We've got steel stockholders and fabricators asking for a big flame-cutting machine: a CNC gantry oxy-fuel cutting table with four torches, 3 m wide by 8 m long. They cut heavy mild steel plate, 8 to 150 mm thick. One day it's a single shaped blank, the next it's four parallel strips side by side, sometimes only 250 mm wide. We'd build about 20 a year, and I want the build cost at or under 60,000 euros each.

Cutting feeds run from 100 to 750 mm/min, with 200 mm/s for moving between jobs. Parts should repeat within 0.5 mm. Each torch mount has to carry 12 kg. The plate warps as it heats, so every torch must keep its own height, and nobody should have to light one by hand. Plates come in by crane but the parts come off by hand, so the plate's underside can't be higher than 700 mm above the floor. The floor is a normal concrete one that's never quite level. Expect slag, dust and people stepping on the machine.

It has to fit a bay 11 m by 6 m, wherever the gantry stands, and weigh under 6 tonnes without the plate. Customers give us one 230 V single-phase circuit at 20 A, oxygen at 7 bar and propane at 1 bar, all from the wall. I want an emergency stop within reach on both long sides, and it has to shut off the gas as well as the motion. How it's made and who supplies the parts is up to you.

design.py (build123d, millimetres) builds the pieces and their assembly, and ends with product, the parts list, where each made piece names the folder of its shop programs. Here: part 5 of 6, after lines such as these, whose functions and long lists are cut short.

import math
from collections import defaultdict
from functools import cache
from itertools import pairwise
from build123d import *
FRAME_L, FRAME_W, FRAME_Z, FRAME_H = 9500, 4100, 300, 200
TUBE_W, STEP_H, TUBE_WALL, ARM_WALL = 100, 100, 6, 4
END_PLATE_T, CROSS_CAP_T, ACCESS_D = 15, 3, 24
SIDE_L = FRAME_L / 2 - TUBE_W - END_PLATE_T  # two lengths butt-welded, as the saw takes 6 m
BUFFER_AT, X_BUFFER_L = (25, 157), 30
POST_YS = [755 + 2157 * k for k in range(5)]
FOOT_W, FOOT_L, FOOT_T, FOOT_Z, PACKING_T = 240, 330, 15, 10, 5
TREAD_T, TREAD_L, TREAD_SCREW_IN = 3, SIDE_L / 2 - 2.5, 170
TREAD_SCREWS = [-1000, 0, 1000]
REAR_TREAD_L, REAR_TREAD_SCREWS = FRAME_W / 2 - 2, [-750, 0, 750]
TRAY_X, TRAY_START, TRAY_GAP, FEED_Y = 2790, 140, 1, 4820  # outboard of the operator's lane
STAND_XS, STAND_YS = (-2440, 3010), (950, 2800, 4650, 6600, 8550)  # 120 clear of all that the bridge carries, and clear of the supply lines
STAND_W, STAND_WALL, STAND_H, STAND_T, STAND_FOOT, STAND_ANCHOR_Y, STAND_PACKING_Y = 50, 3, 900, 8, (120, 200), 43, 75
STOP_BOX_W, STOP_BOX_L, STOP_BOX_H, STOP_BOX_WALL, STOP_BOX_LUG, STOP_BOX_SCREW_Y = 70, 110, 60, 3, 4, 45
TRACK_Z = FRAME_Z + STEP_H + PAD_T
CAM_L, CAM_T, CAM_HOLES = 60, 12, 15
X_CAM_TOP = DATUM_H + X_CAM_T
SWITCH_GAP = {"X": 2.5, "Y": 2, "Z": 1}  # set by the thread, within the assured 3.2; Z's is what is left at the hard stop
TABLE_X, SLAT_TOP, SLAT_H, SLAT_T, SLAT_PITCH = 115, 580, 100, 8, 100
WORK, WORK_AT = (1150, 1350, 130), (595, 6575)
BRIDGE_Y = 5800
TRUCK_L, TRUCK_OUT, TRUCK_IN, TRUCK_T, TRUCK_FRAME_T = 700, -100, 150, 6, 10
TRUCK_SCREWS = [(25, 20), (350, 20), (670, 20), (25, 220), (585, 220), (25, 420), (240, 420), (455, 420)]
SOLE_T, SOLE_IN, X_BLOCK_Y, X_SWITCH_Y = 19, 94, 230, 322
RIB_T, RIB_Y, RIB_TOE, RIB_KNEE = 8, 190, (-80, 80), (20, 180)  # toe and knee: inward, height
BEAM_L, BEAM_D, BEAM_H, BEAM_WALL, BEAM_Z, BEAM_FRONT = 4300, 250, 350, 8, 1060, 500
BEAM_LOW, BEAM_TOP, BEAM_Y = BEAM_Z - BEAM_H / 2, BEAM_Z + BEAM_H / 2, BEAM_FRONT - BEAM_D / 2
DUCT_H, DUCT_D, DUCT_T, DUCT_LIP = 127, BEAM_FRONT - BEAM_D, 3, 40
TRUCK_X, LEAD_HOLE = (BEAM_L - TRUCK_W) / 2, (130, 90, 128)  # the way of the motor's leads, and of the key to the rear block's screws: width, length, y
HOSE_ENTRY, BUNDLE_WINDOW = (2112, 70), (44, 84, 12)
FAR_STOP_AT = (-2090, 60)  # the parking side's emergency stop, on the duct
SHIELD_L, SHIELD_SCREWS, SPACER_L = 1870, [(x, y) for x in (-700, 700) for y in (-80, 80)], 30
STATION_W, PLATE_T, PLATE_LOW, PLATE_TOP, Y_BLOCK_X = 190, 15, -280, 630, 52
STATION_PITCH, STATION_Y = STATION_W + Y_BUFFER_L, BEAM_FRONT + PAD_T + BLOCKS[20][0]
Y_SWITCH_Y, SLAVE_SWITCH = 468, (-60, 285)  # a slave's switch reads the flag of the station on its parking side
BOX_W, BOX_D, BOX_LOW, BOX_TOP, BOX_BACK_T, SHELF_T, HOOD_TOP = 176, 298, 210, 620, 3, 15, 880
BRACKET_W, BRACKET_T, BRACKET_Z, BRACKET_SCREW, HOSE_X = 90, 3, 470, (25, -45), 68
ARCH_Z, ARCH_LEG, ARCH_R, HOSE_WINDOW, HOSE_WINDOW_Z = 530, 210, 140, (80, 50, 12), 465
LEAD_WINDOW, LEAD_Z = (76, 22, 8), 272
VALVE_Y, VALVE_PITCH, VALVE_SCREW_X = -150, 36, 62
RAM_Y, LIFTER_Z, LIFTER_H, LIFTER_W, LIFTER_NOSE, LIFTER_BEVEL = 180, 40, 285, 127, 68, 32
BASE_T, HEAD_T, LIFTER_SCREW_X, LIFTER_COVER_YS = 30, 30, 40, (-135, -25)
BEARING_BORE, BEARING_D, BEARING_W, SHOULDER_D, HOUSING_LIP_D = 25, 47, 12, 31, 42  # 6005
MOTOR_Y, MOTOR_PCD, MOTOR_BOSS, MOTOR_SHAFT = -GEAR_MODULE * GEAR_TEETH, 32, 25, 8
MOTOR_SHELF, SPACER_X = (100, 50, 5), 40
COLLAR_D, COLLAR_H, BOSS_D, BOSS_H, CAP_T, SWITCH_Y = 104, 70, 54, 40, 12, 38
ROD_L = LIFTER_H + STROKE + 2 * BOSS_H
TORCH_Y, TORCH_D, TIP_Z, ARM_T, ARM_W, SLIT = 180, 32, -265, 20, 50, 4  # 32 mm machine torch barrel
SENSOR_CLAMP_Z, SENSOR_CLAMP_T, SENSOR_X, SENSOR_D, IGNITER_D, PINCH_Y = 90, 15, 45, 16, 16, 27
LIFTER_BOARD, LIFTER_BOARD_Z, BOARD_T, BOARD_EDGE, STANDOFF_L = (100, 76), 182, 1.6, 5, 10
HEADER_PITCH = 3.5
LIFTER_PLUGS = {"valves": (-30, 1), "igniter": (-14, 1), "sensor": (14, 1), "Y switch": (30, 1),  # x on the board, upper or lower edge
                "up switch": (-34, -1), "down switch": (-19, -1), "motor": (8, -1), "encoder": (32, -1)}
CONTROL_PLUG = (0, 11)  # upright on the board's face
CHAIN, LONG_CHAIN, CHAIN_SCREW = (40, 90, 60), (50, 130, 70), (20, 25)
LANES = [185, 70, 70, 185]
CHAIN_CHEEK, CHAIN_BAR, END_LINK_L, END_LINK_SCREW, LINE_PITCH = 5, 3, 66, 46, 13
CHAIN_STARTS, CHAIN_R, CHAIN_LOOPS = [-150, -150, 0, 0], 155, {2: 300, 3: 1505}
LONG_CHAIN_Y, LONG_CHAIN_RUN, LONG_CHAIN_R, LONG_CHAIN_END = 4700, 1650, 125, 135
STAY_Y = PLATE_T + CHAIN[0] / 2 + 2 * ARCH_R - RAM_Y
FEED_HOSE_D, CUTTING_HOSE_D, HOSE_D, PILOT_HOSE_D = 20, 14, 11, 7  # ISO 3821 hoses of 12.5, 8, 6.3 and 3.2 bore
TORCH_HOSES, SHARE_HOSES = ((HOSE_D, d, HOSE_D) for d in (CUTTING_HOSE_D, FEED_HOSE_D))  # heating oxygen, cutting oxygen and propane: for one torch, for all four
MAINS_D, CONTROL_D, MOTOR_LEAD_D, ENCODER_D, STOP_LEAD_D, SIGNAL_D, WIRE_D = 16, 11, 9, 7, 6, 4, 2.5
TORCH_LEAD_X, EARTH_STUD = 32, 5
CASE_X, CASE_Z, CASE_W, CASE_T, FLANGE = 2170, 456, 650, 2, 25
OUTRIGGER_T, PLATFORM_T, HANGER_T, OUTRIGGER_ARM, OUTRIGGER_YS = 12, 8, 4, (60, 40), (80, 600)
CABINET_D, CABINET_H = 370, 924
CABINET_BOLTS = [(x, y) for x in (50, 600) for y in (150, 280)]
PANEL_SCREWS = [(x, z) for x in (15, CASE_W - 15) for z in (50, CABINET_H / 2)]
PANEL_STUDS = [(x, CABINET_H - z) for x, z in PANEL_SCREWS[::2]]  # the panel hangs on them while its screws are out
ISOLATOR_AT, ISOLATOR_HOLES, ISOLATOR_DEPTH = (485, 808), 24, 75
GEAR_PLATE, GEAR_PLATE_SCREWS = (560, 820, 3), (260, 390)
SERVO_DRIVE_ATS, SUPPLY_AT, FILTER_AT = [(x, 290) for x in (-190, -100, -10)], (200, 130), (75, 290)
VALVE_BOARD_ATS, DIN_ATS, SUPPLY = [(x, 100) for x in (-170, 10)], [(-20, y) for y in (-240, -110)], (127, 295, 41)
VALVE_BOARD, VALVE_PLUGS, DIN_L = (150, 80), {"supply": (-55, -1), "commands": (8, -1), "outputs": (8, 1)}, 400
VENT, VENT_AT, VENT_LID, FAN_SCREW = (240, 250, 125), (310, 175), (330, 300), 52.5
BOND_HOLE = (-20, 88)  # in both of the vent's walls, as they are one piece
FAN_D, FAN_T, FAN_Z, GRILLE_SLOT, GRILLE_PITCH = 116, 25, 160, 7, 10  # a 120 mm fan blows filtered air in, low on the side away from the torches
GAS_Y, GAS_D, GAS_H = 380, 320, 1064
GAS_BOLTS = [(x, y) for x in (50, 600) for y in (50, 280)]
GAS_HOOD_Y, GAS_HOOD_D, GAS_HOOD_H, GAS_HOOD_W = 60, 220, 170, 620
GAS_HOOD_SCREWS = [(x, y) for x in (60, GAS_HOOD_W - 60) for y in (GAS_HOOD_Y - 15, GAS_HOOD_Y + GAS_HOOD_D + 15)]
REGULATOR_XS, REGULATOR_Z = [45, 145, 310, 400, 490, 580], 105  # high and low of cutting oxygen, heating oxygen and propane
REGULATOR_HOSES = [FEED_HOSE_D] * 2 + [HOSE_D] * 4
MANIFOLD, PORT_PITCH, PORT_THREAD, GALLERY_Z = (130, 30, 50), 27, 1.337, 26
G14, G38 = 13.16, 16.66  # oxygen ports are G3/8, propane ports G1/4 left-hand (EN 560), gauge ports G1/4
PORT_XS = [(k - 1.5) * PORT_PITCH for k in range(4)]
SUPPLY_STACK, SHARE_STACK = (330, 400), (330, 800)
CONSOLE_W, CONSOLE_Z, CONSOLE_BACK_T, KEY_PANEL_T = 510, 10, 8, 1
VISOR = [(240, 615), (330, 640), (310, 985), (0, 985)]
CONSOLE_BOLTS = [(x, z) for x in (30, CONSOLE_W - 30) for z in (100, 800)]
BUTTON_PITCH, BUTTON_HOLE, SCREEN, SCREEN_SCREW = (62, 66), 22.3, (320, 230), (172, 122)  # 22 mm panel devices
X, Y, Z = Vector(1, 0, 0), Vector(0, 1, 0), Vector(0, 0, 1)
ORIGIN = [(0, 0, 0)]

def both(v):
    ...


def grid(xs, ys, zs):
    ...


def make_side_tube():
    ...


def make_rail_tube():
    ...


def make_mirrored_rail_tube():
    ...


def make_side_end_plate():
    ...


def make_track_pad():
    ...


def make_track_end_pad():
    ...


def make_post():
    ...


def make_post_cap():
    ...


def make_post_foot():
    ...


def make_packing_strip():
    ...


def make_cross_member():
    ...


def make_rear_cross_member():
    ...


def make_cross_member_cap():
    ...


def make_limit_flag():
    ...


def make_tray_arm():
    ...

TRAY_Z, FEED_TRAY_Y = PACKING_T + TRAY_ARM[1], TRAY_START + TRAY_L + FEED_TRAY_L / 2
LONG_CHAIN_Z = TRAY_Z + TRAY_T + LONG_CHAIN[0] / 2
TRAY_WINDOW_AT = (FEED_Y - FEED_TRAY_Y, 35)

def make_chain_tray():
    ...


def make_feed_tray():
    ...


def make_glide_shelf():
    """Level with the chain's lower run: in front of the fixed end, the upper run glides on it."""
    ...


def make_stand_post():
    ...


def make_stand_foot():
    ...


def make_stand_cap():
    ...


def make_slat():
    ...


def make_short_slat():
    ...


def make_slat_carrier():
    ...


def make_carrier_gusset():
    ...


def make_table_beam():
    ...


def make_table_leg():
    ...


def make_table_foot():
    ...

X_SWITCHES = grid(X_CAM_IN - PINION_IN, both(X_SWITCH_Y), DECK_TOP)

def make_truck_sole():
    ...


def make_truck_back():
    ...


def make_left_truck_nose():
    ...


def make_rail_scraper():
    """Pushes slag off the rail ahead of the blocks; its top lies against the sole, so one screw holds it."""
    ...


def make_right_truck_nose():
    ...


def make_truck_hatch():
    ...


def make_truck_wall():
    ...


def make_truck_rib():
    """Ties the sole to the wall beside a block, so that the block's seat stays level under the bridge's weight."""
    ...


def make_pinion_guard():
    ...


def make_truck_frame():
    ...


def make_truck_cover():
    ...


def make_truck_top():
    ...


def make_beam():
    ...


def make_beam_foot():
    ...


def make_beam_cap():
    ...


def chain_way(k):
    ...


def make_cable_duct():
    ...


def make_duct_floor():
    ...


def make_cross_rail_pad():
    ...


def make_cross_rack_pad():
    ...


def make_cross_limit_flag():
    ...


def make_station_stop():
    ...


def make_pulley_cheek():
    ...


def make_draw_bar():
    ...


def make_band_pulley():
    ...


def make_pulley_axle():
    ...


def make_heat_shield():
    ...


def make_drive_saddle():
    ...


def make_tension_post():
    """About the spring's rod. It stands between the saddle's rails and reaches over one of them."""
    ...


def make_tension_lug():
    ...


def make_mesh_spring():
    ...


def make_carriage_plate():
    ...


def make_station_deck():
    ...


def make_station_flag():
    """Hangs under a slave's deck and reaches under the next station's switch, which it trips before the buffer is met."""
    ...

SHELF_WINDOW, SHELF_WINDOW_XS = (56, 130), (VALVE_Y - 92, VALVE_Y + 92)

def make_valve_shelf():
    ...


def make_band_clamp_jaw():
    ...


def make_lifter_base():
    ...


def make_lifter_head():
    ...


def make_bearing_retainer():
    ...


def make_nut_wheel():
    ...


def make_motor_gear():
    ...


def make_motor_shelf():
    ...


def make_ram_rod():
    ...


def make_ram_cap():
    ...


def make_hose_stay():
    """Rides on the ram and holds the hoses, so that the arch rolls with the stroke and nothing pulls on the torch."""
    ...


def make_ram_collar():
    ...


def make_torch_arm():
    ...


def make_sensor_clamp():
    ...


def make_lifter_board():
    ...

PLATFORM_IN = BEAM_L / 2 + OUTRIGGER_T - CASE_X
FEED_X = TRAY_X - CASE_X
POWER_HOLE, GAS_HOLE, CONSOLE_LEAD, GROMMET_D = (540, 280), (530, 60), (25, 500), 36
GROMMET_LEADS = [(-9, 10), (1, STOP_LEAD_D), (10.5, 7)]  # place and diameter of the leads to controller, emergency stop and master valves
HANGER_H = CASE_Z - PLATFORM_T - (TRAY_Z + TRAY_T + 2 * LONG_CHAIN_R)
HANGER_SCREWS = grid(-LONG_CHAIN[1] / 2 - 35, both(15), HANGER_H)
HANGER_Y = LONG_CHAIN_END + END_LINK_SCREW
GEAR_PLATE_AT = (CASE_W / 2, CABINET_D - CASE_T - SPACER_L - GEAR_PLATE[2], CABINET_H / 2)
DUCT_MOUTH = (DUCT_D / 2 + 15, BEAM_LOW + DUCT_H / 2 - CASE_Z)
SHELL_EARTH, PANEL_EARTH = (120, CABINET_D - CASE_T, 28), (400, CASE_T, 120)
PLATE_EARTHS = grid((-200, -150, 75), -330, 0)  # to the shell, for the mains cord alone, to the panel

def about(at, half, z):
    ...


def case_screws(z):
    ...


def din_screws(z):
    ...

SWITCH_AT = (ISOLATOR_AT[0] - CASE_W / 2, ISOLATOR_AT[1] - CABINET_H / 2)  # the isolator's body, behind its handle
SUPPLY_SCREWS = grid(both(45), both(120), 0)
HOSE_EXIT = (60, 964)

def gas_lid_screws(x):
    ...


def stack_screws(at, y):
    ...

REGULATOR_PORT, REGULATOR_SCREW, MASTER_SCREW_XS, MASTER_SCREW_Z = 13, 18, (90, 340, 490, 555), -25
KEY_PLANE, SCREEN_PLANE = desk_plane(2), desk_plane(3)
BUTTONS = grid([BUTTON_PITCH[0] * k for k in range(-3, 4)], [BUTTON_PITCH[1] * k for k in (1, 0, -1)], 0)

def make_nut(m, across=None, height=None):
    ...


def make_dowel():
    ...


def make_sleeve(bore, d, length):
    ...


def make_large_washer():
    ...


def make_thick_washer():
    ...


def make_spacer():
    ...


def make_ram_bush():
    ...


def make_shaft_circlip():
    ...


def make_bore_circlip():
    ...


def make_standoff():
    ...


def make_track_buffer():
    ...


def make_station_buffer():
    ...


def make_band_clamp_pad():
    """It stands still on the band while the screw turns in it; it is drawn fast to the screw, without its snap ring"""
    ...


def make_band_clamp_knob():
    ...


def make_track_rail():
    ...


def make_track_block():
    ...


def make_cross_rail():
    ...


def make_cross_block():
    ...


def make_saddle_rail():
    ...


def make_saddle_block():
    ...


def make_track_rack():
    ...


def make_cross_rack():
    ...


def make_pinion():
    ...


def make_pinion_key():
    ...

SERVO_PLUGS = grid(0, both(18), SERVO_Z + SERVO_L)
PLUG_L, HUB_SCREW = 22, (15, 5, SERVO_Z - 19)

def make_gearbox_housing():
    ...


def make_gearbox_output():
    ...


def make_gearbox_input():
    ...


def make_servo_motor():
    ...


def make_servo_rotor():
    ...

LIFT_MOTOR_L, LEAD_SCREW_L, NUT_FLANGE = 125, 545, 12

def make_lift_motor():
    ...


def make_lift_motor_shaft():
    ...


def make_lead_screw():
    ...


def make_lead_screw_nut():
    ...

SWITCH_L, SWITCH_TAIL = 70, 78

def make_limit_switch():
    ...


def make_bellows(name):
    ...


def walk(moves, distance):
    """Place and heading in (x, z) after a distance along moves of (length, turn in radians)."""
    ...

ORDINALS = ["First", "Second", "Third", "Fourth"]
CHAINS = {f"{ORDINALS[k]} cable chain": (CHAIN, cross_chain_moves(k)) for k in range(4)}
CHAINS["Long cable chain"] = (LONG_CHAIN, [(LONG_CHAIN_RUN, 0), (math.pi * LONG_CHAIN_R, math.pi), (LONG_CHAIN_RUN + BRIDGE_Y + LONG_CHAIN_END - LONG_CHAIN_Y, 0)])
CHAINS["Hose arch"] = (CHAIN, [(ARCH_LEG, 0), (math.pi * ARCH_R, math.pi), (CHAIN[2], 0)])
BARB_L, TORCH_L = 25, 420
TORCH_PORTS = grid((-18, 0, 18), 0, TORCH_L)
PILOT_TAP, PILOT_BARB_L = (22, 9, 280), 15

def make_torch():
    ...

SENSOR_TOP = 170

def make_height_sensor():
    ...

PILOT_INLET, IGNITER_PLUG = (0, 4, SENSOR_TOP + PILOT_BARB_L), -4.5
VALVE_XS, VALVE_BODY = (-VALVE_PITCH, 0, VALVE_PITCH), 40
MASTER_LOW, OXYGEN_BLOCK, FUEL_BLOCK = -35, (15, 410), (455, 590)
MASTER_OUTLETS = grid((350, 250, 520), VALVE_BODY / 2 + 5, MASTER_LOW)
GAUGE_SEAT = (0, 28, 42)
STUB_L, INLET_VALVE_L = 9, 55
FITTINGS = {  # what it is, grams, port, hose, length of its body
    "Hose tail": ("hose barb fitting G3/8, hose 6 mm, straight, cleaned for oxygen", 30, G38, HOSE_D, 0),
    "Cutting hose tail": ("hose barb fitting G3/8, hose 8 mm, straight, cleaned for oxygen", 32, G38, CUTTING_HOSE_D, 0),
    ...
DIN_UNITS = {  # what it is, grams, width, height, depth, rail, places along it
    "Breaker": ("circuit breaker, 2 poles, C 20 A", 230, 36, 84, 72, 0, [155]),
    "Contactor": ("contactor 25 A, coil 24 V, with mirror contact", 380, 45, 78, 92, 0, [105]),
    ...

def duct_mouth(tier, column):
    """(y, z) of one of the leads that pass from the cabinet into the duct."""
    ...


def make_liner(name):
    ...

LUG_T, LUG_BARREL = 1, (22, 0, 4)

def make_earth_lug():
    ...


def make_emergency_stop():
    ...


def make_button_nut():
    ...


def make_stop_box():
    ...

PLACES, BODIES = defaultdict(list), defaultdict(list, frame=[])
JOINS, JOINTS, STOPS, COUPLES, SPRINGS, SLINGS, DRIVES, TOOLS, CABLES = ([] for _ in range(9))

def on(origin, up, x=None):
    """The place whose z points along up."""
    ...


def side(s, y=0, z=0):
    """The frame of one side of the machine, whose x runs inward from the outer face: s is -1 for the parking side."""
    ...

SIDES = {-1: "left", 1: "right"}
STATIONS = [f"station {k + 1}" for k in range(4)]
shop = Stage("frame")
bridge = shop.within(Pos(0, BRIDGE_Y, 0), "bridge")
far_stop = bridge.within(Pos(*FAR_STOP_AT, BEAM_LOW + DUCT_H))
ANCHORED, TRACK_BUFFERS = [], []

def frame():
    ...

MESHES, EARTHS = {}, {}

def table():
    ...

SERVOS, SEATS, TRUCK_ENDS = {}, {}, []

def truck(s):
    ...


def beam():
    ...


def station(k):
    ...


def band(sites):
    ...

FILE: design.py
def cabinet(site):
    box = site.aside()
    shell = box.put("Cabinet shell", ORIGIN, Z * 20)
    box.clinch(shell, 5, [(x, 2 * CASE_T, z) for x, z in PANEL_SCREWS] + [(CASE_W / 2 + x, CABINET_D, CABINET_H / 2 + z) for x, z, _ in grid(*map(both, GEAR_PLATE_SCREWS), 0)], Y)
    EARTHS["shell"] = box.earth(shell, CASE_T, SHELL_EARTH, -Y, -X)
    JOINS.extend([stud, *shell, "press"] for stud in box.screws("Panel stud", EARTH_STUD, 12, [(x, 2 * CASE_T, z) for x, z in PANEL_STUDS], -Y))
    box.put("Cabinet floor", ORIGIN, Z * -20, weld=shell)
    top = box.put("Cabinet roof", [(0, 0, CABINET_H)], Z * 20, weld=shell)
    roof = box.within(Pos(*VENT_AT, CABINET_H))
    roof.clinch(top, 4, about((0, 0), FAN_SCREW, 0), Z)
    vent = roof.put("Vent wall", ORIGIN, Z * 20, weld=top)
    vent += roof.put("Vent wall", [Rot(0, 0, 180)], Z * 150, weld=top + vent)
    EARTHS["roof"] = roof.earth(vent[1:], CASE_T, (-VENT[0] / 2, *BOND_HOLE), -X, Y)
    roof.put("Vent lid", [(0, 0, VENT[2])], Z * 20, weld=vent)
    box.put("Grommet", [on((CONSOLE_LEAD[0] + 5, CABINET_D - CASE_T, CONSOLE_LEAD[1]), Y, Z)], Y * 10, press=shell)
    box.liner("Cable entry", (CASE_T, *DUCT_MOUTH), X, Y)
    box.put("Cable gland", [on((*POWER_HOLE, 0), -Z)], Z * -20)
    box.put("Gland nut", [(*POWER_HOLE, CASE_T)], Z * 20)
    roof.put("Air filter", [(0, 0, -CASE_T)], Z * -50)
    roof.screws("Cap screw", 4, 30, about((0, 0), FAN_SCREW, -CASE_T - FAN_T), -Z)
    inlet = box.within(on((CASE_W, CABINET_D / 2, FAN_Z), -X, Y))
    inlet.put("Air filter", ORIGIN, Z * -50)
    inlet.screws("Cap screw", 4, 60, about((0, 0), FAN_SCREW, -FAN_T), -Z)
    inlet.put("Fan", [(0, 0, CASE_T + FAN_T)], Z * 50)
    inlet.nuts(4, about((0, 0), FAN_SCREW, CASE_T + FAN_T), Z, Z * 20)
    site.mount(box, "cabinet", Z * 100)
    site.screws("Button screw", 8, 12, [(*p, CASE_T) for p in CABINET_BOLTS], Z)
    wall = site.within(on(GEAR_PLATE_AT, -Y, X))
    plate = wall.aside()
    plate.clinch(plate.put("Mounting plate", ORIGIN, Z * 20), 5, case_screws(-GEAR_PLATE[2]) + din_screws(-GEAR_PLATE[2]), -Z)
    EARTHS["plate"] = [plate.earth(["Mounting plate-1"], GEAR_PLATE[2], at, Z, -Y) for at in PLATE_EARTHS]
    plate.put("Servo drive", SERVO_DRIVE_ATS, Z * 200)
    plate.put("Mains filter", [FILTER_AT], Z * 200)
    plate.put("Isolator", [SWITCH_AT], Z * 200)
    plate.screws("Button screw", 5, 10, case_screws(3), Z)
    plate.put("Power supply", [SUPPLY_AT], Z * 200)
    plate.screws("Button screw", 4, 8, [Vector(p) + SUPPLY_AT - Z * GEAR_PLATE[2] for p in SUPPLY_SCREWS], -Z)
    for at in VALVE_BOARD_ATS:
        plate.board("Valve board", VALVE_BOARD, Pos(*at))
    din = plate.put("DIN rail", DIN_ATS, Z * 200)
    plate.screws("Button screw", 5, 10, din_screws(1), Z)
    for name, (*_, n, xs) in DIN_UNITS.items():
        plate.put(name, [Vector(DIN_ATS[n]) + X * x for x in xs], Z * 200, snap=[din[n]])
    wall.put("Spacer", grid(*map(both, GEAR_PLATE_SCREWS), -GEAR_PLATE[2] - SPACER_L), Z * CABINET_D)
    wall.mount(plate, "switchgear", Z * CABINET_D)
    wall.screws("Cap screw", 5, 40, grid(*map(both, GEAR_PLATE_SCREWS), 0), Z)
    panel = site.aside()
    EARTHS["panel"] = panel.earth(panel.put("Cabinet panel", ORIGIN, Y * -20), CASE_T, PANEL_EARTH, Y, -Z)
    switch = panel.within(on((ISOLATOR_AT[0], 0, ISOLATOR_AT[1]), -Y, X))
    switch.put("Isolator coupling", ORIGIN, Z * -20)
    switch.step(switch.copies("Isolator front", ORIGIN) + switch.copies("Isolator knob", ORIGIN), Z * 30)
    switch.screws("Button screw", 4, 16, about((0, 0), ISOLATOR_HOLES, 6), Z)
    site.mount(panel, "cabinet panel", Y * -100)
    site.nuts(EARTH_STUD, [(x, 0, z) for x, z in PANEL_STUDS], -Y, Y * -20)
    site.screws("Button screw", 5, 10, [(x, 0, z) for x, z in PANEL_SCREWS], -Y)
    return wall


def manifolds(box, at, way, bars):
    """A stack of manifolds on the gas cabinet's back, their inlets looking along way; each is given as (inlet, outlets)."""
    stack = []
    for k, (inlet, outlets) in enumerate(bars):
        bar = box.aside(on((at[0], CASE_T + (k + 0.5) * MANIFOLD[1], at[1]), -X, way))
        bar.put("Manifold" if FITTINGS[inlet][2] == G38 else "Fuel manifold", ORIGIN, Z * 20)
        bar.put(inlet, [on((MANIFOLD[0] / 2, 0, GALLERY_Z), X)], X * 15)
        for x, outlet in zip(PORT_XS, outlets):
            bar.put(outlet, [(x, 0, MANIFOLD[2])], Z * 15)
        box.mount(bar, f"manifold {len(PLACES['Manifold'])}", Y * 120, X * 450)
        stack.append(bar)
    depth = len(bars) * MANIFOLD[1]
    box.screws("Cap screw", 5, depth + 10, stack_screws(at, 0), -Y)
    box.nuts(5, stack_screws(at, CASE_T + depth), Y, Y * 30)
    return stack


def gas_cabinet(site):
    box = site.aside()
    shell = box.put("Gas cabinet shell", ORIGIN, Z * 20)
    box.clinch(shell, 5, gas_lid_screws(CASE_W - CASE_T), -X)
    shell += box.put("Gas cabinet back", ORIGIN, Y * -20, weld=shell)
    box.clinch(box.put("Gas cabinet roof", [(0, 0, GAS_H)], Z * 20, weld=shell), 5, [(*p, GAS_H - CASE_T) for p in GAS_HOOD_SCREWS], -Z)
    box.put("Gas cabinet floor", ORIGIN, Z * -20, weld=shell)
    for name, x, y, way, wall in (("Grommet", 5, CASE_T, -Y, shell[1:]), ("Console grommet", 80, GAS_D - CASE_T, Y, shell[:1])):
        box.put(name, [on((CONSOLE_LEAD[0] + x, y, CONSOLE_LEAD[1]), way, Z)], way * 10, press=wall)
    box.liner("Hose exit liner", (CASE_T, *HOSE_EXIT), X, Y)
    supply = [("Oxygen inlet valve", ["Feed hose tail"] * 2 + ["Hose tail"] * 2), ("Fuel arrestor", ["Fuel hose tail"] * 2 + ["Port plug"] * 2)]
    share = [("Hose tail", ["Hose tail"] * 4), ("Feed hose tail", ["Cutting hose tail"] * 4), ("Fuel hose tail", ["Fuel hose tail"] * 4)]
    stacks = manifolds(box, SUPPLY_STACK, -Z, supply), manifolds(box, SHARE_STACK, Z, share)
    site.mount(box, "gas cabinet", X * 800)
    site.liner("Feed liner", (*GAS_HOLE, -PLATFORM_T), -Z, X)
    site.screws("Button screw", 8, 12, [(*p, CASE_T) for p in GAS_BOLTS], Z)
    hood, front = site.aside(Pos(0, 0, GAS_H)), GAS_HOOD_Y + GAS_HOOD_D
    wrapper = hood.put("Gas hood", ORIGIN, Z * 20)
    for x, way in ((0, -X), (GAS_HOOD_W - CASE_T, X)):
        hood.put("Gas hood end", [(x, GAS_HOOD_Y, 0)], way * 20, weld=wrapper)
    for k, name in enumerate(("Cutting regulator", "Regulator", "Fuel regulator")):
        hood.put(name, grid(REGULATOR_XS[2 * k : 2 * k + 2], front, REGULATOR_Z), Y * 40)
    hood.screws("Button screw", 5, 10, grid(REGULATOR_XS, front - CASE_T, [REGULATOR_Z + z for z in both(REGULATOR_SCREW)]), -Y)
    for x, name in zip(REGULATOR_XS, ["Gauge"] * 4 + ["Fuel gauge"] * 2):
        seat = [Vector(x, front, REGULATOR_Z) + GAUGE_SEAT]
        hood.step(hood.copies(f"{name} case", seat) + hood.copies(f"{name} dial", seat), Z * 20)
    for name in ("Master valve block", "Fuel valve block"):
        hood.put(name, [(0, GAS_HOOD_Y + CASE_T, REGULATOR_Z)], Z * -200)
    hood.screws("Button screw", 5, 10, grid(MASTER_SCREW_XS, GAS_HOOD_Y, REGULATOR_Z + MASTER_SCREW_Z), -Y)
    site.mount(hood, "gas hood", Z * 100)
    site.screws("Button screw", 5, 10, [(*p, GAS_H + CASE_T) for p in GAS_HOOD_SCREWS], Z)
    return stacks


def console(site):
    desk = site.aside(Pos(0, GAS_D, CONSOLE_Z))
    back = desk.put("Console back", ORIGIN, Y * 20)
    shell = desk.put("Console desk", ORIGIN, Y * 20, weld=back) + desk.put("Console visor", [(0, 0, VISOR[-1][1])], Z * 20, weld=back)
    keys, screen = desk.within(KEY_PLANE.location), desk.within(SCREEN_PLANE.location)
    screen.clinch(shell[:1], 4, grid(*map(both, SCREEN_SCREW), -CASE_T), -Z)
    for x, way in ((0, -X), (CONSOLE_W - CASE_T, X)):
        desk.put("Console side", [(x, 0, 0)], way * 20, weld=back + shell)
    keys.put("Key panel", ORIGIN, Z * 100)
    keys.put("Push button", [Vector(p) + Z * KEY_PANEL_T for p in BUTTONS[:-1]], Z * 60)
    keys.put("Emergency stop", [Vector(BUTTONS[-1]) + Z * KEY_PANEL_T], Z * 60)
    keys.put("Button nut", [on(Vector(p) - Z * CASE_T, -Z) for p in BUTTONS], Z * -48, KEY_PLANE.to_local_coords(KEY_PLANE.origin - Y * 500))
    screen.step(screen.copies("Controller", ORIGIN) + screen.copies("Controller screen", ORIGIN), Z * 70)
    screen.screws("Button screw", 4, 16, grid(*map(both, SCREEN_SCREW), 8), Z)
    site.mount(desk, "console", Y * 100)
    site.screws("Button screw", 8, 12, [(x, GAS_D - CASE_T, CONSOLE_Z + z) for x, z in CONSOLE_BOLTS], -Y)
    site.put("Gas cabinet lid", [(CASE_W, GAS_D / 2, GAS_H / 2)], X * 50)
    site.screws("Button screw", 5, 10, gas_lid_screws(CASE_W + CASE_T), X)
    return desk


def outrigger(site):
    bracket = site.aside()
    plate = bracket.put("Outrigger plate", [(PLATFORM_IN - OUTRIGGER_T / 2, 0, TRACK_Z - CASE_Z)], X * 20)
    arms = bracket.put("Outrigger arm", grid(0, OUTRIGGER_YS, -PLATFORM_T - OUTRIGGER_ARM[1] / 2), X * 50, weld=plate)
    bracket.put("Platform", ORIGIN, X * 700, weld=plate + arms)
    site.mount(bracket, "outrigger", X * 100)
    site.screws("Button screw", 8, 20, [(PLATFORM_IN, y, z + TRACK_Z - CASE_Z) for y, z in TRUCK_SCREWS], X)
    hanger = site.within(Pos(FEED_X, HANGER_Y, -PLATFORM_T - HANGER_H))
    hanger.clinch(hanger.put("Chain hanger", ORIGIN, Z * -20), 5, grid(both(CHAIN_SCREW[1]), 0, -HANGER_T), -Z)
    hanger.screws("Button screw", 5, 10, [Vector(p) - Z * HANGER_T for p in HANGER_SCREWS], -Z)


def treads():
    top = FRAME_Z + FRAME_H
    for s in SIDES:
        for k in (2, 3, 1, 0):  # the one under the truck slides in first
            site = shop.within(side(s, FRAME_L / 2 + (k - 1.5) * SIDE_L / 2, top) * Pos(TREAD_SCREW_IN, 0, 0))
            site.put("Side tread", ORIGIN, *((Y * -s * 1900, Z * 50) if k == 2 else (Z * 100,)))
            site.screws("Button screw", 6, 10, grid(0, TREAD_SCREWS, TREAD_T), Z)
        site = shop.within(on((s * FRAME_W / 4, TUBE_W / 2, top), Z, Y))
        site.put("Rear tread", ORIGIN, Z * 100)
        site.screws("Button screw", 6, 10, grid(0, REAR_TREAD_SCREWS, TREAD_T), Z)


def stop_stands():
    """Fixed emergency stops along both long sides, as those on the bridge travel with it."""
    top = STAND_H + 2 * STAND_T
    for n, (x, y, _) in enumerate(grid(STAND_XS, STAND_YS, 0), 1):
        site = shop.within(Pos(x, y, PACKING_T))
        stand, head = site.aside(), site.aside(Pos(0, 0, top))
        post = stand.put("Stand post", [(0, 0, STAND_T)], Z * 50)
        stand.put("Stand foot", ORIGIN, Z * -50, weld=post)
        stand.put("Stand cap", [(0, 0, STAND_T + STAND_H)], Z * 50, weld=post)
        ANCHORED.extend(site.put("Packing strip", grid(0, both(STAND_PACKING_Y), -PACKING_T), Z * 50))  # bedded in grout
        site.mount(stand, f"stop stand {n}", Z * 500)
        ANCHORED.extend(site.screws("Stud", 8, 25, grid(0, both(STAND_ANCHOR_Y), 25 - PACKING_T), Z))
        site.nuts(8, grid(0, both(STAND_ANCHOR_Y), STAND_T), Z, Z * 50)
        head.put("Stop box", ORIGIN, Z * 20)
        head.put("Emergency stop", [(0, 0, STOP_BOX_H)], Z * 60)
        head.put("Button nut", [on((0, 0, STOP_BOX_H - STOP_BOX_WALL), -Z)], Z * -70)
        site.mount(head, f"fixed stop {n}", Z * 100)
        site.screws("Button screw", 5, 10, grid(0, both(STOP_BOX_SCREW_Y), top + STOP_BOX_LUG), Z)


frame()
bearers = table()
for s in SIDES:
    truck(s)
beam()
sites, arches, tips = zip(*(station(k) for k in range(4)))
band(sites)
platform = bridge.within(Pos(CASE_X, 0, CASE_Z))
gas = platform.within(Pos(0, GAS_Y, 0))
outrigger(platform)
supply_stack, share_stack = gas_cabinet(gas)
desk = console(gas)
switchgear = cabinet(platform)
cross_chains = [bridge.chain(f"{ORDINALS[k]} cable chain", on((CHAIN_STARTS[k], LANES[k], BEAM_LOW + DUCT_H + CHAIN[0] / 2), Z, X * chain_way(k)), STATIONS[k], Y * -300) for k in (0, 3, 1, 2)]
cross_chains.append(cross_chains.pop(1))
long_chain = shop.chain("Long cable chain", on((TRAY_X, LONG_CHAIN_Y, LONG_CHAIN_Z), Z, -Y), "bridge", Y * -400, Z * 400)
treads()
stop_stands()
shop.put("Steel plate", [(*WORK_AT, SLAT_TOP)], Z * 2, Y * 1200, rests=bearers)


LEAD, EARTH = "black rubber", "#8fae2c plastic"
GASES = ("#25365c rubber", "#25365c rubber", "#7a3a22 rubber")  # heating oxygen, cutting oxygen, propane


def via(stage, *points):
    """Corners of a cable's way."""
    return [(stage.body, Vector(stage.at(p)), None) for p in points]


def inside(chain, name, across):
    """The way through a cable chain, so far beside its middle."""
    moves, marks = CHAINS[name][1], [0]
    for length, turn in moves:
        count = int(turn) + 1
        marks += [marks[-1] + length * (k + 1) / count for k in range(count)]
    return [(chain.body, Vector(chain.at((p.X, across, p.Y))), Vector(chain.along((h.X, 0, h.Y)))) for p, h in (walk(moves, m) for m in marks)]


def cable(d, way, finish=LEAD):
    """Lays a cable along the way, its corners bent to 3.3 diameters."""
    runs = [(b[1] - a[1]).normalized() for a, b in pairwise(way)]
    through = []
    for (body, point, heading), before, after in zip(way, [runs[0], *runs], [*runs, runs[-1]]):
        half = math.radians(before.get_angle(after)) / 2
        reach = 3.3 * d * math.tan(half)
        marks = [(point, after if heading is None else heading)]
        if heading is None and reach > 1:
            crown = point + (after - before).normalized() * reach * math.tan(half / 2)
            marks = [(point - before * reach, before), (crown, (before + after).normalized()), (point + after * reach, after)]
        through += [[body, [round(v, 2) for v in p], [round(v, 4) for v in h]] for p, h in marks]
    CABLES.append({"d": d, "finish": finish, "through": through})


def din(name, edge, aside=0, copy=0):
    """A terminal on the upper (1) or lower (-1) shoulder of a unit on the top-hat rails."""
    height, depth, n, xs = DIN_UNITS[name][3:]
    return DIN_ATS[n][0] + xs[copy] + aside, DIN_ATS[n][1] + edge * (height / 2 - 6), depth - 15


def from_terminal(tier, column):
    start = via(switchgear, din("Terminal row", 1, 18 * (column + 5 * tier) - 165))
    (y, z), at = duct_mouth(tier, column), start[0][1]
    return start + via(bridge, (at.X, y, at.Z), (at.X, y, z))


def from_drive(k, plug):
    x, y = SERVO_DRIVE_ATS[k]
    foot = via(switchgear, (x, y - 80, 140 - 25 * plug))
    (y, z), at = duct_mouth(2, 2 * k + plug), foot[0][1]
    return foot + via(bridge, (at.X, at.Y - BRIDGE_Y, at.Z - 25), (at.X, y, z + 55), (at.X, y, z))


def supplies():
    """Mains, oxygen and propane come from the shop's wall, through the trough's far side and the long chain."""
    window, low = TRAY_Z + TRAY_WINDOW_AT[1], LONG_CHAIN_Z + 2 * LONG_CHAIN_R - CASE_Z

    def feed(k, d):
        x, y = 30 * k - 40, FEED_Y + 22 * (1 - k)
        floor = via(shop, *grid((TRAY_X + 330, TRAY_X + 260), y, d / 2), *grid((TRAY_X + 140, TRAY_X + x), y, window))
        return floor + inside(long_chain, "Long cable chain", x) + via(platform, (FEED_X + x, HANGER_Y + 25 + 40 * k, low))

    x, z = ISOLATOR_AT
    cable(MAINS_D, feed(0, MAINS_D) + via(platform, *grid(*POWER_HOLE, (low, z - 170)), *grid(x + 15, POWER_HOLE[1], (z - 80, z - 29))))
    regulators = iter(enumerate(zip(REGULATOR_XS, REGULATOR_HOSES)))
    front, top = GAS_HOOD_Y + GAS_HOOD_D - BARB_L, GAS_H + REGULATOR_Z
    for n, (bar, x, d, count, colour) in enumerate(zip(supply_stack, (GAS_HOLE[0] + v for v in both(15)), (FEED_HOSE_D, HOSE_D), (4, 2), GASES[1:]), 1):
        inlet = via(bar, *grid([MANIFOLD[0] / 2 + INLET_VALVE_L + v for v in (90, BARB_L)], 0, GALLERY_Z))
        cable(d, feed(n, d) + via(gas, *grid(x, GAS_HOLE[1], (low, 30 + 30 * n))) + inlet, colour)
        for port in PORT_XS[:count]:
            k, (x, d) = next(regulators)
            outlet = via(bar, *grid(port, 0, (MANIFOLD[2] + BARB_L, MANIFOLD[2] + 175 - 22 * k)))
            corner, rise = outlet[1][1] - gas.frame.position, front - 3.5 * d
            cable(d, outlet + via(gas, *grid(corner.X, rise, (corner.Z, 700)), *grid(x + REGULATOR_PORT, rise, (GAS_H - 60, top)), (x + REGULATOR_PORT, front, top)), colour)
            cable(d, via(gas, *grid(x - REGULATOR_PORT, (front, GAS_HOOD_Y + CASE_T + VALVE_BODY + BARB_L), top)), colour)
    for bar, outlet, d, colour in zip(share_stack, MASTER_OUTLETS, SHARE_HOSES, GASES):
        cable(d, via(master_valves, Vector(outlet) - Z * BARB_L, Vector(outlet) - Z * 105) + via(bar, *grid((MANIFOLD[0] / 2 + 60, MANIFOLD[0] / 2 + BARB_L), 0, GALLERY_Z)), colour)


def duct_level(k):
    return BEAM_LOW + (20 if k < 2 else 50)


def to_station(k, line):
    """Along the duct, through the station's chain and in at its back. Gives the way, and (x, z) in the station."""
    way, across = chain_way(k), (line - 2.5) * LINE_PITCH
    y, rise, level = LANES[k] + across, CHAIN_STARTS[k] - way * 50, BRACKET_Z + CHAIN[0] / 2
    x, z = -way * HOSE_X, level + line * LINE_PITCH
    duct = via(bridge, (1500, y, duct_level(k)), (rise, y, duct_level(k)), (rise, y, BEAM_LOW + DUCT_H + CHAIN[0] / 2))
    return duct + inside(cross_chains[k], f"{ORDINALS[k]} cable chain", way * across) + via(sites[k], (way * 20, y - STATION_Y, level), (x, y - STATION_Y, z)), x, z


def over_arch(k, x, y):
    """Out of the station through its carriage plate, over the arch and through the grip on the ram."""
    ram, grip = tips[k].within(Pos(0, -TORCH_Y, -TIP_Z - BOSS_H)), ROD_L + CAP_T
    hang = via(ram, *grid(x, STAY_Y, (grip + 10, grip - 30)), (x, TORCH_Y + 70, 430))
    return via(sites[k], *grid(x, (y, PLATE_T + CHAIN[0] / 2), HOSE_WINDOW_Z)) + inside(arches[k], "Hose arch", x) + hang


def station_lines(k):
    site, tip, rear, front = sites[k], tips[k], *SHELF_WINDOW_XS
    for line, (bar, valve, port, d, colour) in enumerate(zip(share_stack, VALVE_XS, TORCH_PORTS, TORCH_HOSES, GASES)):
        wide, deep = LINE_PITCH * (line + 3 * (k in (0, 3)) - 2.5), -8 * chain_way(k)
        x, y, high = HOSE_ENTRY[0] + deep, HOSE_ENTRY[1] + wide, CASE_Z + HOSE_EXIT[1] - wide
        start = via(bar, *grid(PORT_XS[k], 0, (MANIFOLD[2] + BARB_L, MANIFOLD[2] + 70)))
        bundle = via(bridge, *grid((CASE_X + 50, x), GAS_Y + HOSE_EXIT[0] - deep, high), (x, y, high), *grid((x, 1900), y, duct_level(k)))
        way, x, z = to_station(k, line)
        barb, level = VALVE_BODY / 2 + BARB_L, BOX_TOP + 30
        cable(d, start + bundle + way + via(site, (x, rear, z), *grid(valve, (rear, VALVE_Y - barb), level)), colour)
        cable(d, via(site, *grid(valve, (VALVE_Y + barb, front), level)) + over_arch(k, port[0], front) + via(tip, Vector(port) + Z * 50, port), colour)
    tap, inlet = Vector(PILOT_TAP), Vector(PILOT_INLET) + X * SENSOR_X
    cable(PILOT_HOSE_D, via(tip, tap, tap - Z * 20, inlet + Z * 20, inlet), GASES[2])

    def plug(name, aside=0):
        """The mouth of a header on the lifter's board, and a point in front of it."""
        x, edge = LIFTER_PLUGS[name]
        return grid(aside - x, PLATE_T + STANDOFF_L + BOARD_T + 4, [LIFTER_BOARD_Z + edge * (LIFTER_BOARD[1] / 2 + v) for v in (-2, 18)])

    def out_of_lifter(name, y):
        """From the board back through the seal in the carriage plate."""
        mouth = plug(name)[0]
        return via(site, mouth, *grid(mouth[0], (mouth[1], y), LEAD_Z))

    (way, x, z), column = to_station(k, 3), (5, 2, 3, 4)[k]
    loop = grid(0, (-40, 78), LEAD_Z) + grid(0, (78, PLATE_T + STANDOFF_L + BOARD_T + 9), LIFTER_BOARD_Z + CONTROL_PLUG[1])
    cable(CONTROL_D, from_terminal(1, column) + via(bridge, (1900, *duct_mouth(1, column))) + way + via(site, (x, -40, z), (x, -40, 420), (0, -40, 330), *loop))
    cable(SIGNAL_D, out_of_lifter("valves", -75) + via(site, *grid(52, -75, (400, BOX_TOP + 60)), *grid(VALVE_PITCH, (VALVE_Y + 40, VALVE_Y + 17), BOX_TOP + 60)))
    for s, name, y in ((1, "igniter", IGNITER_PLUG), (-1, "sensor", 0)):
        hang = via(tip, *grid(s * 60, y, (360, 270)), *grid(s * SENSOR_X, y, (SENSOR_TOP + 30, SENSOR_TOP)))
        cable(SIGNAL_D, out_of_lifter(name, -18) + over_arch(k, s * TORCH_LEAD_X, -18) + hang)
    top, y = LIFTER_Z + BASE_T + SPACER_L + MOTOR_SHELF[2] + LIFT_MOTOR_L + 6, RAM_Y + SWITCH_Y

    def to_motor(start, x):
        return via(site, *start, *grid(start[1][0] + x / 3, 95, (start[1][2], top + 20)), *grid(x, RAM_Y + MOTOR_Y, (top + 20, top)))

    cable(SIGNAL_D, to_motor(plug("encoder"), 0))
    for s, name in ((1, "up switch"), (-1, "down switch")):
        cable(WIRE_D, to_motor(plug("motor", s * HEADER_PITCH / 2), s * 14))
        z = LIFTER_Z + LIFTER_H / 2 - s * (LIFTER_H / 2 + BOSS_H - SWITCH_GAP["Z"] - SWITCH_TAIL)
        cable(SIGNAL_D, via(site, *plug(name), (56, 80 - 15 * s, 126), *grid((56, 0), y, z + s * 55), (0, y, z)))
    x, y = SLAVE_SWITCH if k < 3 else (0, Y_SWITCH_Y)
    switch = grid(x, y - STATION_Y, (310, BEAM_H / 2 + CAM_T + SWITCH_GAP["Y"] + SWITCH_TAIL))
    cable(SIGNAL_D, out_of_lifter("Y switch", -28) + via(site, (plug("Y switch")[0][0], -28, 310), *switch))
    if k == 3:
        for n, (d, socket) in enumerate(zip((MOTOR_LEAD_D, ENCODER_D), SERVO_PLUGS)):
            way, x, z = to_station(k, 4 + n)
            end = via(SERVOS["cross"], Vector(socket) + Z * (PLUG_L + 45), Vector(socket) + Z * PLUG_L)
            cable(d, from_drive(2, n) + via(bridge, (1900, *duct_mouth(2, 4 + n))) + way + via(site, (x, rear, z)) + end)


def truck_leads(s):
    for n, (d, socket, (across, along, _)) in enumerate(zip((MOTOR_LEAD_D, ENCODER_D), SERVO_PLUGS, X_SWITCHES)):
        column = 1 - s + n
        y, z = duct_mouth(2, column)
        x, level = s * (TRUCK_X + 20) - 14 * n, PLUG_L + 55 + 25 * (s * socket[1] < 0)
        cable(d, from_drive(s < 0, n) + via(bridge, (x, y, z), (x, y, TRACK_Z + socket[2] + level)) + via(SERVOS[SIDES[s]], Vector(socket) + Z * level, Vector(socket) + Z * PLUG_L))
        y, z = duct_mouth(0, column)
        x, tail = s * TRUCK_X + 50 - 8 * n, X_CAM_TOP + SWITCH_GAP["X"] + SWITCH_TAIL
        over, past = RIB_KNEE[1] + 20, math.copysign(RIB_Y + X_SWITCH_Y, along) / 2
        end = via(SEATS[SIDES[s]], *grid(across, (s * (TRUCK_L / 2 - y), past), over), *grid(across, (past, along), tail + 16), (across, along, tail))
        cable(SIGNAL_D, from_terminal(0, column) + via(bridge, (x, y, z), (x, y, TRACK_Z + 300)) + end)


def cabinet_leads():
    def link(d, a, b, level):
        cable(d, via(switchgear, a, (*a[:2], level), (*b[:2], level), b), "grey plastic")

    supply_in, supply_minus, supply_plus = grid([SUPPLY_AT[0] + x for x in (45, -15, -45)], SUPPLY_AT[1] + 10 - SUPPLY[1] / 2, 18)
    filter_in, filter_out, filter_tap = ((FILTER_AT[0] + x, FILTER_AT[1] + y, 55) for x, y in ((0, 25), (-8, -25), (8, -25)))
    breaker, switched = din("Breaker", -1), grid(SWITCH_AT[0] - 15, (SWITCH_AT[1] - 29, SWITCH_AT[1] - 70), 55)
    cable(8, via(switchgear, *switched, (*switched[1][:2], 165), (*breaker[:2], 165), breaker), "grey plastic")
    link(8, din("Breaker", 1), filter_in, 120)
    link(8, filter_out, din("Contactor", -1), 140)
    link(6, filter_tap, supply_in, 85)
    link(6, supply_minus, din("Terminal row", 1, 165), 80)
    link(6, supply_plus, din("Terminal row", 1, 150), 80)
    link(6, din("Terminal row", -1, 30), din("DC contactor", 1, 10), 110)
    link(6, din("DC contactor", -1, 10), din("DC contactor", -1, 10, 1), 110)
    link(6, din("DC contactor", 1, 10, 1), din("Terminal row", -1, -22), 110)
    link(SIGNAL_D, din("Terminal row", -1, 56), din("Safety relay", 1, -6), 120)
    for n, coil in enumerate((din("DC contactor", -1, -12), din("DC contactor", -1, -12, 1), din("Contactor", -1, 14))):
        link(SIGNAL_D, din("Safety relay", -1, 6 * (n - 1)), coil, 122 + 6 * n)
    link(10, din("Bus module", 1), din("Terminal row", -1, -50), 105)
    for k, (x, y) in enumerate(SERVO_DRIVE_ATS):
        link(7, din("Contactor", 1, 12 * (k - 1)), (x, y + 50, 170), 250 + 10 * k)
        link(6, din("Terminal row", -1, 20 * k - 165), (x, y - 50, 170), 235)

    def plug(at, name, aside=0):
        x, edge = VALVE_PLUGS[name]
        x, ys = at[0] + x + aside, [at[1] + edge * (VALVE_BOARD[1] / 2 + v) for v in (-2, 30)]
        return via(switchgear, *grid(x, ys, STANDOFF_L + BOARD_T + 4), (x, ys[1], 80))

    for n, at in enumerate(VALVE_BOARD_ATS):
        for k, name in enumerate(VALVE_PLUGS):
            end = din("Terminal row", 1, 35 + 15 * (k + 3 * n))
            cable(6, plug(at, name, 10 * (name == "outputs")) + via(switchgear, (*end[:2], 80), end), "grey plastic")
    fan = din("Terminal row", -1, 165)
    cable(SIGNAL_D, via(switchgear, fan, (*fan[:2], 100)) + via(platform, *grid(CASE_W - CASE_T - FAN_T / 2, CABINET_D / 2 + 40, (FAN_Z + 110, FAN_Z + 60))))

    def to_gas_cabinet(z):
        return via(gas, *grid(CONSOLE_LEAD[0] + 5, (-90, 40), CONSOLE_LEAD[1] + z))

    def to_console(z):
        return to_gas_cabinet(z) + via(gas, (CONSOLE_LEAD[0] + 5, GAS_D / 2, CONSOLE_LEAD[1] + z), *grid(CONSOLE_LEAD[0] + 80, (GAS_D - 40, GAS_D + 60), CONSOLE_LEAD[1] + z))

    keys, screen = desk.within(KEY_PLANE.location), desk.within(SCREEN_PLANE.location)
    (bus_z, bus_d), (stop_z, _), (valve_z, valve_d) = GROMMET_LEADS
    bus, relay = din("Bus module", 1, -45), din("Safety relay", 1, 6)
    cable(bus_d, via(switchgear, bus, (*bus[:2], 115)) + to_console(bus_z) + via(screen, *grid(0, (-SCREEN[1] / 2 - 90, -SCREEN[1] / 2), -35)))
    cable(STOP_LEAD_D, via(switchgear, relay, *grid((relay[0], -230), relay[1], 135)) + to_console(stop_z) + via(keys, Vector(BUTTONS[-1]) - Z * 100, Vector(BUTTONS[-1]) - Z * 48))
    cable(STOP_LEAD_D, from_terminal(0, 4) + via(bridge, (FAR_STOP_AT[0], *duct_mouth(0, 4))) + via(far_stop, *grid(0, 0, (-85, -48))))
    # The mains cord's two pairs, from the fixed stops, are drawn from the gland on as a lead of their own
    pairs = din("Terminal row", 1, 130)
    riser = via(platform, *grid(*POWER_HOLE, (5, 35)), *grid(POWER_HOLE[0], POWER_HOLE[1] - 25, (75, 350)))
    cable(STOP_LEAD_D, riser + via(switchgear, (190, pairs[1], 100), (*pairs[:2], 100), pairs))
    riser = via(gas, (30, 110, CONSOLE_LEAD[1] + valve_z), (400, 110, CONSOLE_LEAD[1] + valve_z), (400, 110, 1020)) + via(master_valves, *grid(400, VALVE_BODY / 2, (-80, MASTER_LOW)))
    cable(valve_d, plug(VALVE_BOARD_ATS[0], "outputs", -10) + to_gas_cabinet(valve_z) + riser)
    cable(SIGNAL_D, via(master_valves, *grid((OXYGEN_BLOCK[1], FUEL_BLOCK[0]), VALVE_BODY / 2, 0)))
    for k, button in enumerate(BUTTONS[:-1]):
        cable(WIRE_D, via(keys, Vector(button) - Z * 48, Vector(button) - Z * 70) + via(screen, *grid(button[0] / 2 + 5 * (k // 7) + 10, (-SCREEN[1] / 2 - 30, -SCREEN[1] / 2), -42)))


def earth_leads():
    def from_lug(lug, run=25):
        return via(lug, LUG_BARREL, Vector(LUG_BARREL) + X * run)

    to_shell, main, to_panel = EARTHS["plate"]
    # The mains cord's earth core is drawn from the gland on as a lead of its own
    cable(SIGNAL_D, via(platform, *grid(*POWER_HOLE, (5, 35)), (POWER_HOLE[0] - 15, POWER_HOLE[1] + 25, 70)) + from_lug(main)[::-1], EARTH)
    cable(SIGNAL_D, from_lug(to_shell) + via(platform, (55, GEAR_PLATE_AT[1] - 8, SHELL_EARTH[2])) + from_lug(EARTHS["shell"])[::-1], EARTH)
    slack = via(platform, (PANEL_EARTH[0], 250, 20), (120, 200, 20), (120, 90, 20), (PANEL_EARTH[0], 50, 20))  # lets the panel stand on the floor
    cable(SIGNAL_D, from_lug(to_panel) + slack + from_lug(EARTHS["panel"])[::-1], EARTH)
    cable(SIGNAL_D, from_lug(EARTHS["frame"], 30) + via(shop, *grid((CASE_X, TRAY_X + 330), POST_YS[0], SIGNAL_D / 2)), EARTH)
    vent = platform.within(Pos(*VENT_AT, CABINET_H))  # the beam's bond, a sleeved braid, starts outside the roof vent
    bond = via(vent, (-VENT[0] / 2 - 70, 55, BOND_HOLE[1]), (-VENT_AT[0] - 5, 110, 10))
    cable(6, from_lug(EARTHS["roof"]) + bond + from_lug(EARTHS["beam"], 28)[::-1], "light grey plastic")


master_valves = gas.within(Pos(0, GAS_HOOD_Y + CASE_T, GAS_H + REGULATOR_Z))
supplies()
for k in range(4):
    station_lines(k)
for s in SIDES:
    truck_leads(s)
cabinet_leads()
earth_leads()

X_RANGE = [TUBE_W + END_PLATE_T + X_BUFFER_L - BRIDGE_Y, FRAME_L - TUBE_W - END_PLATE_T - X_BUFFER_L - TRUCK_L - BRIDGE_Y]
FLOWS = [{"of": fluid, "bar": pressure, "in": bar.at((MANIFOLD[0] / 2 + INLET_VALVE_L + BARB_L - 2, 0, GALLERY_Z)), "out": bar.at((PORT_XS[0], 0, MANIFOLD[2] + BARB_L - 2)), "bore": bore}
         for bar, fluid, pressure, bore in zip(supply_stack, ("oxygen", "propane"), (7, 1), (9, 4))]  # one of each supply manifold's outlets

if __name__ == "__main__":
    assembly = Compound(children=[
        *[place * make_side_tube() for place in PLACES["Side tube"]],  # Side tube
        *[place * make_rail_tube() for place in PLACES["Rail tube"]],  # Rail tube
        *[place * make_mirrored_rail_tube() for place in PLACES["Mirrored rail tube"]],  # Mirrored rail tube
        *[place * make_side_end_plate() for place in PLACES["Side end plate"]],  # Side end plate
        *[place * make_post_cap() for place in PLACES["Post cap"]],  # Post cap
        *[place * make_post() for place in PLACES["Post"]],  # Post
        *[place * make_post_foot() for place in PLACES["Post foot"]],  # Post foot
        *[place * make_packing_strip() for place in PLACES["Packing strip"]],  # Packing strip
        *[place * make_earth_lug() for place in PLACES["Earth lug"]],  # Earth lug
        *[place * make_track_pad() for place in PLACES["Track pad"]],  # Track pad
        *[place * make_track_end_pad() for place in PLACES["Track end pad"]],  # Track end pad
        *[place * make_track_rail() for place in PLACES["Track rail"]],  # Track rail
        *[place * make_track_rack() for place in PLACES["Track rack"]],  # Track rack
        *[place * make_track_block() for place in PLACES["Track block"]],  # Track block
        *[place * make_limit_flag() for place in PLACES["Limit flag"]],  # Limit flag
        *[place * make_track_buffer() for place in PLACES["Track buffer"]],  # Track buffer
        *[place * make_rear_cross_member() for place in PLACES["Rear cross member"]],  # Rear cross member
        *[place * make_cross_member_cap() for place in PLACES["Cross member cap"]],  # Cross member cap
        *[place * make_cross_member() for place in PLACES["Cross member"]],  # Cross member
        *[place * make_chain_tray() for place in PLACES["Chain tray"]],  # Chain tray
        *[place * make_tray_arm() for place in PLACES["Tray arm"]],  # Tray arm
        *[place * make_feed_tray() for place in PLACES["Feed tray"]],  # Feed tray
        *[place * make_liner("Tray liner") for place in PLACES["Tray liner"]],  # Tray liner

        *[place * make_glide_shelf() for place in PLACES["Glide shelf"]],  # Glide shelf
        *[place * make_stand_post() for place in PLACES["Stand post"]],  # Stand post
        *[place * make_stand_foot() for place in PLACES["Stand foot"]],  # Stand foot
        *[place * make_stand_cap() for place in PLACES["Stand cap"]],  # Stand cap
        *[place * make_stop_box() for place in PLACES["Stop box"]],  # Stop box
        *[place * make_table_beam() for place in PLACES["Table beam"]],  # Table beam
        *[place * make_table_leg() for place in PLACES["Table leg"]],  # Table leg
        *[place * make_table_foot() for place in PLACES["Table foot"]],  # Table foot
        *[place * make_carrier_gusset() for place in PLACES["Carrier gusset"]],  # Carrier gusset
        *[place * make_slat_carrier() for place in PLACES["Slat carrier"]],  # Slat carrier
        *[place * make_slat() for place in PLACES["Slat"]],  # Slat
        *[place * make_short_slat() for place in PLACES["Short slat"]],  # Short slat
        *[place * make_truck_sole() for place in PLACES["Truck sole"]],  # Truck sole
        *[place * make_truck_back() for place in PLACES["Truck back"]],  # Truck back
        *[place * make_left_truck_nose() for place in PLACES["Left truck nose"]],  # Left truck nose
        *[place * make_truck_wall() for place in PLACES["Truck wall"]],  # Truck wall
        *[place * make_truck_rib() for place in PLACES["Truck rib"]],  # Truck rib
        *[place * make_truck_frame() for place in PLACES["Truck frame"]],  # Truck frame
        *[place * make_pinion_guard() for place in PLACES["Pinion guard"]],  # Pinion guard
        *[place * make_truck_top() for place in PLACES["Truck top"]],  # Truck top
        *[place * make_rail_scraper() for place in PLACES["Rail scraper"]],  # Rail scraper
        *[place * make_limit_switch() for place in PLACES["Limit switch"]],  # Limit switch
        *[place * make_nut(12) for place in PLACES["Switch nut"]],  # Switch nut
        *[place * make_saddle_rail() for place in PLACES["Saddle rail"]],  # Saddle rail
        *[place * make_saddle_block() for place in PLACES["Saddle block"]],  # Saddle block
        *[place * make_drive_saddle() for place in PLACES["Drive saddle"]],  # Drive saddle
        *[place * make_gearbox_housing() for place in PLACES["Gearbox housing"]],  # Gearbox housing
        *[place * make_gearbox_output() for place in PLACES["Gearbox output"]],  # Gearbox output
        *[place * make_gearbox_input() for place in PLACES["Gearbox input"]],  # Gearbox input
        *[place * make_pinion_key() for place in PLACES["Pinion key"]],  # Pinion key
        *[place * make_pinion() for place in PLACES["Pinion"]],  # Pinion
        *[place * make_large_washer() for place in PLACES["Large washer"]],  # Large washer
        *[place * make_servo_motor() for place in PLACES["Servo motor"]],  # Servo motor
        *[place * make_servo_rotor() for place in PLACES["Servo rotor"]],  # Servo rotor
        *[place * make_tension_lug() for place in PLACES["Tension lug"]],  # Tension lug
        *[place * make_tension_post() for place in PLACES["Tension post"]],  # Tension post
        *[place * make_mesh_spring() for place in PLACES["Mesh spring"]],  # Mesh spring
        *[place * make_right_truck_nose() for place in PLACES["Right truck nose"]],  # Right truck nose
        *[place * make_truck_hatch() for place in PLACES["Truck hatch"]],  # Truck hatch
        *[place * make_beam() for place in PLACES["Beam"]],  # Beam
        *[place * make_duct_floor() for place in PLACES["Duct floor"]],  # Duct floor
        *[place * make_cable_duct() for place in PLACES["Cable duct"]],  # Cable duct
        *[place * make_beam_cap() for place in PLACES["Beam cap"]],  # Beam cap
        *[place * make_beam_foot() for place in PLACES["Beam foot"]],  # Beam foot
        *[place * make_pulley_cheek() for place in PLACES["Pulley cheek"]],  # Pulley cheek
        *[place * make_cross_rail_pad() for place in PLACES["Cross rail pad"]],  # Cross rail pad
        *[place * make_cross_rack_pad() for place in PLACES["Cross rack pad"]],  # Cross rack pad
        *[place * make_station_stop() for place in PLACES["Station stop"]],  # Station stop
        *[place * make_liner("Duct liner") for place in PLACES["Duct liner"]],  # Duct liner
        *[place * make_liner("Hose entry liner") for place in PLACES["Hose entry liner"]],  # Hose entry liner
        *[place * make_emergency_stop() for place in PLACES["Emergency stop"]],  # Emergency stop
        *[place * make_button_nut() for place in PLACES["Button nut"]],  # Button nut
        *[place * make_thick_washer() for place in PLACES["Thick washer"]],  # Thick washer
        *[place * make_truck_cover() for place in PLACES["Truck cover"]],  # Truck cover
        *[place * make_cross_block() for place in PLACES["Cross block"]],  # Cross block
        *[place * make_cross_rail() for place in PLACES["Cross rail"]],  # Cross rail
        *[place * make_cross_rack() for place in PLACES["Cross rack"]],  # Cross rack
        *[place * make_cross_limit_flag() for place in PLACES["Cross limit flag"]],  # Cross limit flag
        *[place * make_station_buffer() for place in PLACES["Station buffer"]],  # Station buffer
        *[place * make_spacer() for place in PLACES["Spacer"]],  # Spacer
        *[place * make_heat_shield() for place in PLACES["Heat shield"]],  # Heat shield
        *[place * make_band_pulley() for place in PLACES["Band pulley"]],  # Band pulley
        *[place * make_sleeve(32.1, BEARING_D, BEARING_W) for place in PLACES["Bearing outer ring"]],  # Bearing outer ring
        *[place * make_sleeve(BEARING_BORE, 32, BEARING_W) for place in PLACES["Bearing inner ring"]],  # Bearing inner ring
        *[place * make_bore_circlip() for place in PLACES["Bore circlip"]],  # Bore circlip
        *[place * make_pulley_axle() for place in PLACES["Pulley axle"]],  # Pulley axle
        *[place * make_shaft_circlip() for place in PLACES["Shaft circlip"]],  # Shaft circlip
        *[place * make_draw_bar() for place in PLACES["Draw bar"]],  # Draw bar
        *[place * make_carriage_plate() for place in PLACES["Carriage plate"]],  # Carriage plate
        *[place * make_liner("Carriage liner") for place in PLACES["Carriage liner"]],  # Carriage liner
        *[place * make_liner("Lifter seal") for place in PLACES["Lifter seal"]],  # Lifter seal
        *[place * make_band_clamp_knob() for place in PLACES["Band clamp knob"]],  # Band clamp knob
        *[place * make_band_clamp_pad() for place in PLACES["Band clamp pad"]],  # Band clamp pad
        *[place * make_band_clamp_jaw() for place in PLACES["Band clamp jaw"]],  # Band clamp jaw
        *[place * make_standoff() for place in PLACES["Standoff"]],  # Standoff
        *[place * make_lifter_board() for place in PLACES["Lifter board"]],  # Lifter board
        *[place * make_lifter_base() for place in PLACES["Lifter base"]],  # Lifter base
        *[place * make_ram_bush() for place in PLACES["Ram bush"]],  # Ram bush
        *[place * make_bearing_retainer() for place in PLACES["Bearing retainer"]],  # Bearing retainer
        *[place * make_nut_wheel() for place in PLACES["Nut wheel"]],  # Nut wheel
        *[place * make_lead_screw_nut() for place in PLACES["Lead screw nut"]],  # Lead screw nut
        *[place * make_lifter_head() for place in PLACES["Lifter head"]],  # Lifter head
        *[place * make_dowel() for place in PLACES["Dowel"]],  # Dowel
        *[place * make_station_deck() for place in PLACES["Station deck"]],  # Station deck
        *[place * make_station_flag() for place in PLACES["Station flag"]],  # Station flag
        *[place * make_valve_shelf() for place in PLACES["Valve shelf"]],  # Valve shelf
        *[place * make_motor_shelf() for place in PLACES["Motor shelf"]],  # Motor shelf
        *[place * make_lift_motor() for place in PLACES["Lift motor"]],  # Lift motor
        *[place * make_lift_motor_shaft() for place in PLACES["Lift motor shaft"]],  # Lift motor shaft
        *[place * make_motor_gear() for place in PLACES["Motor gear"]],  # Motor gear
        *[place * make_bellows("Closed bellows") for place in PLACES["Closed bellows"]],  # Closed bellows
        *[place * make_bellows("Open bellows") for place in PLACES["Open bellows"]],  # Open bellows
        *[place * make_ram_rod() for place in PLACES["Ram rod"]],  # Ram rod
        *[place * make_lead_screw() for place in PLACES["Lead screw"]],  # Lead screw
        *[place * make_ram_collar() for place in PLACES["Ram collar"]],  # Ram collar
        *[place * make_torch_arm() for place in PLACES["Torch arm"]],  # Torch arm
        *[place * make_ram_cap() for place in PLACES["Ram cap"]],  # Ram cap
        *[place * make_hose_stay() for place in PLACES["Hose stay"]],  # Hose stay
        *[place * make_liner("Hose grip") for place in PLACES["Hose grip"]],  # Hose grip
        *[place * make_torch() for place in PLACES["Torch"]],  # Torch
        *[place * make_sensor_clamp() for place in PLACES["Sensor clamp"]],  # Sensor clamp
        *[place * make_height_sensor() for place in PLACES["Height sensor"]],  # Height sensor
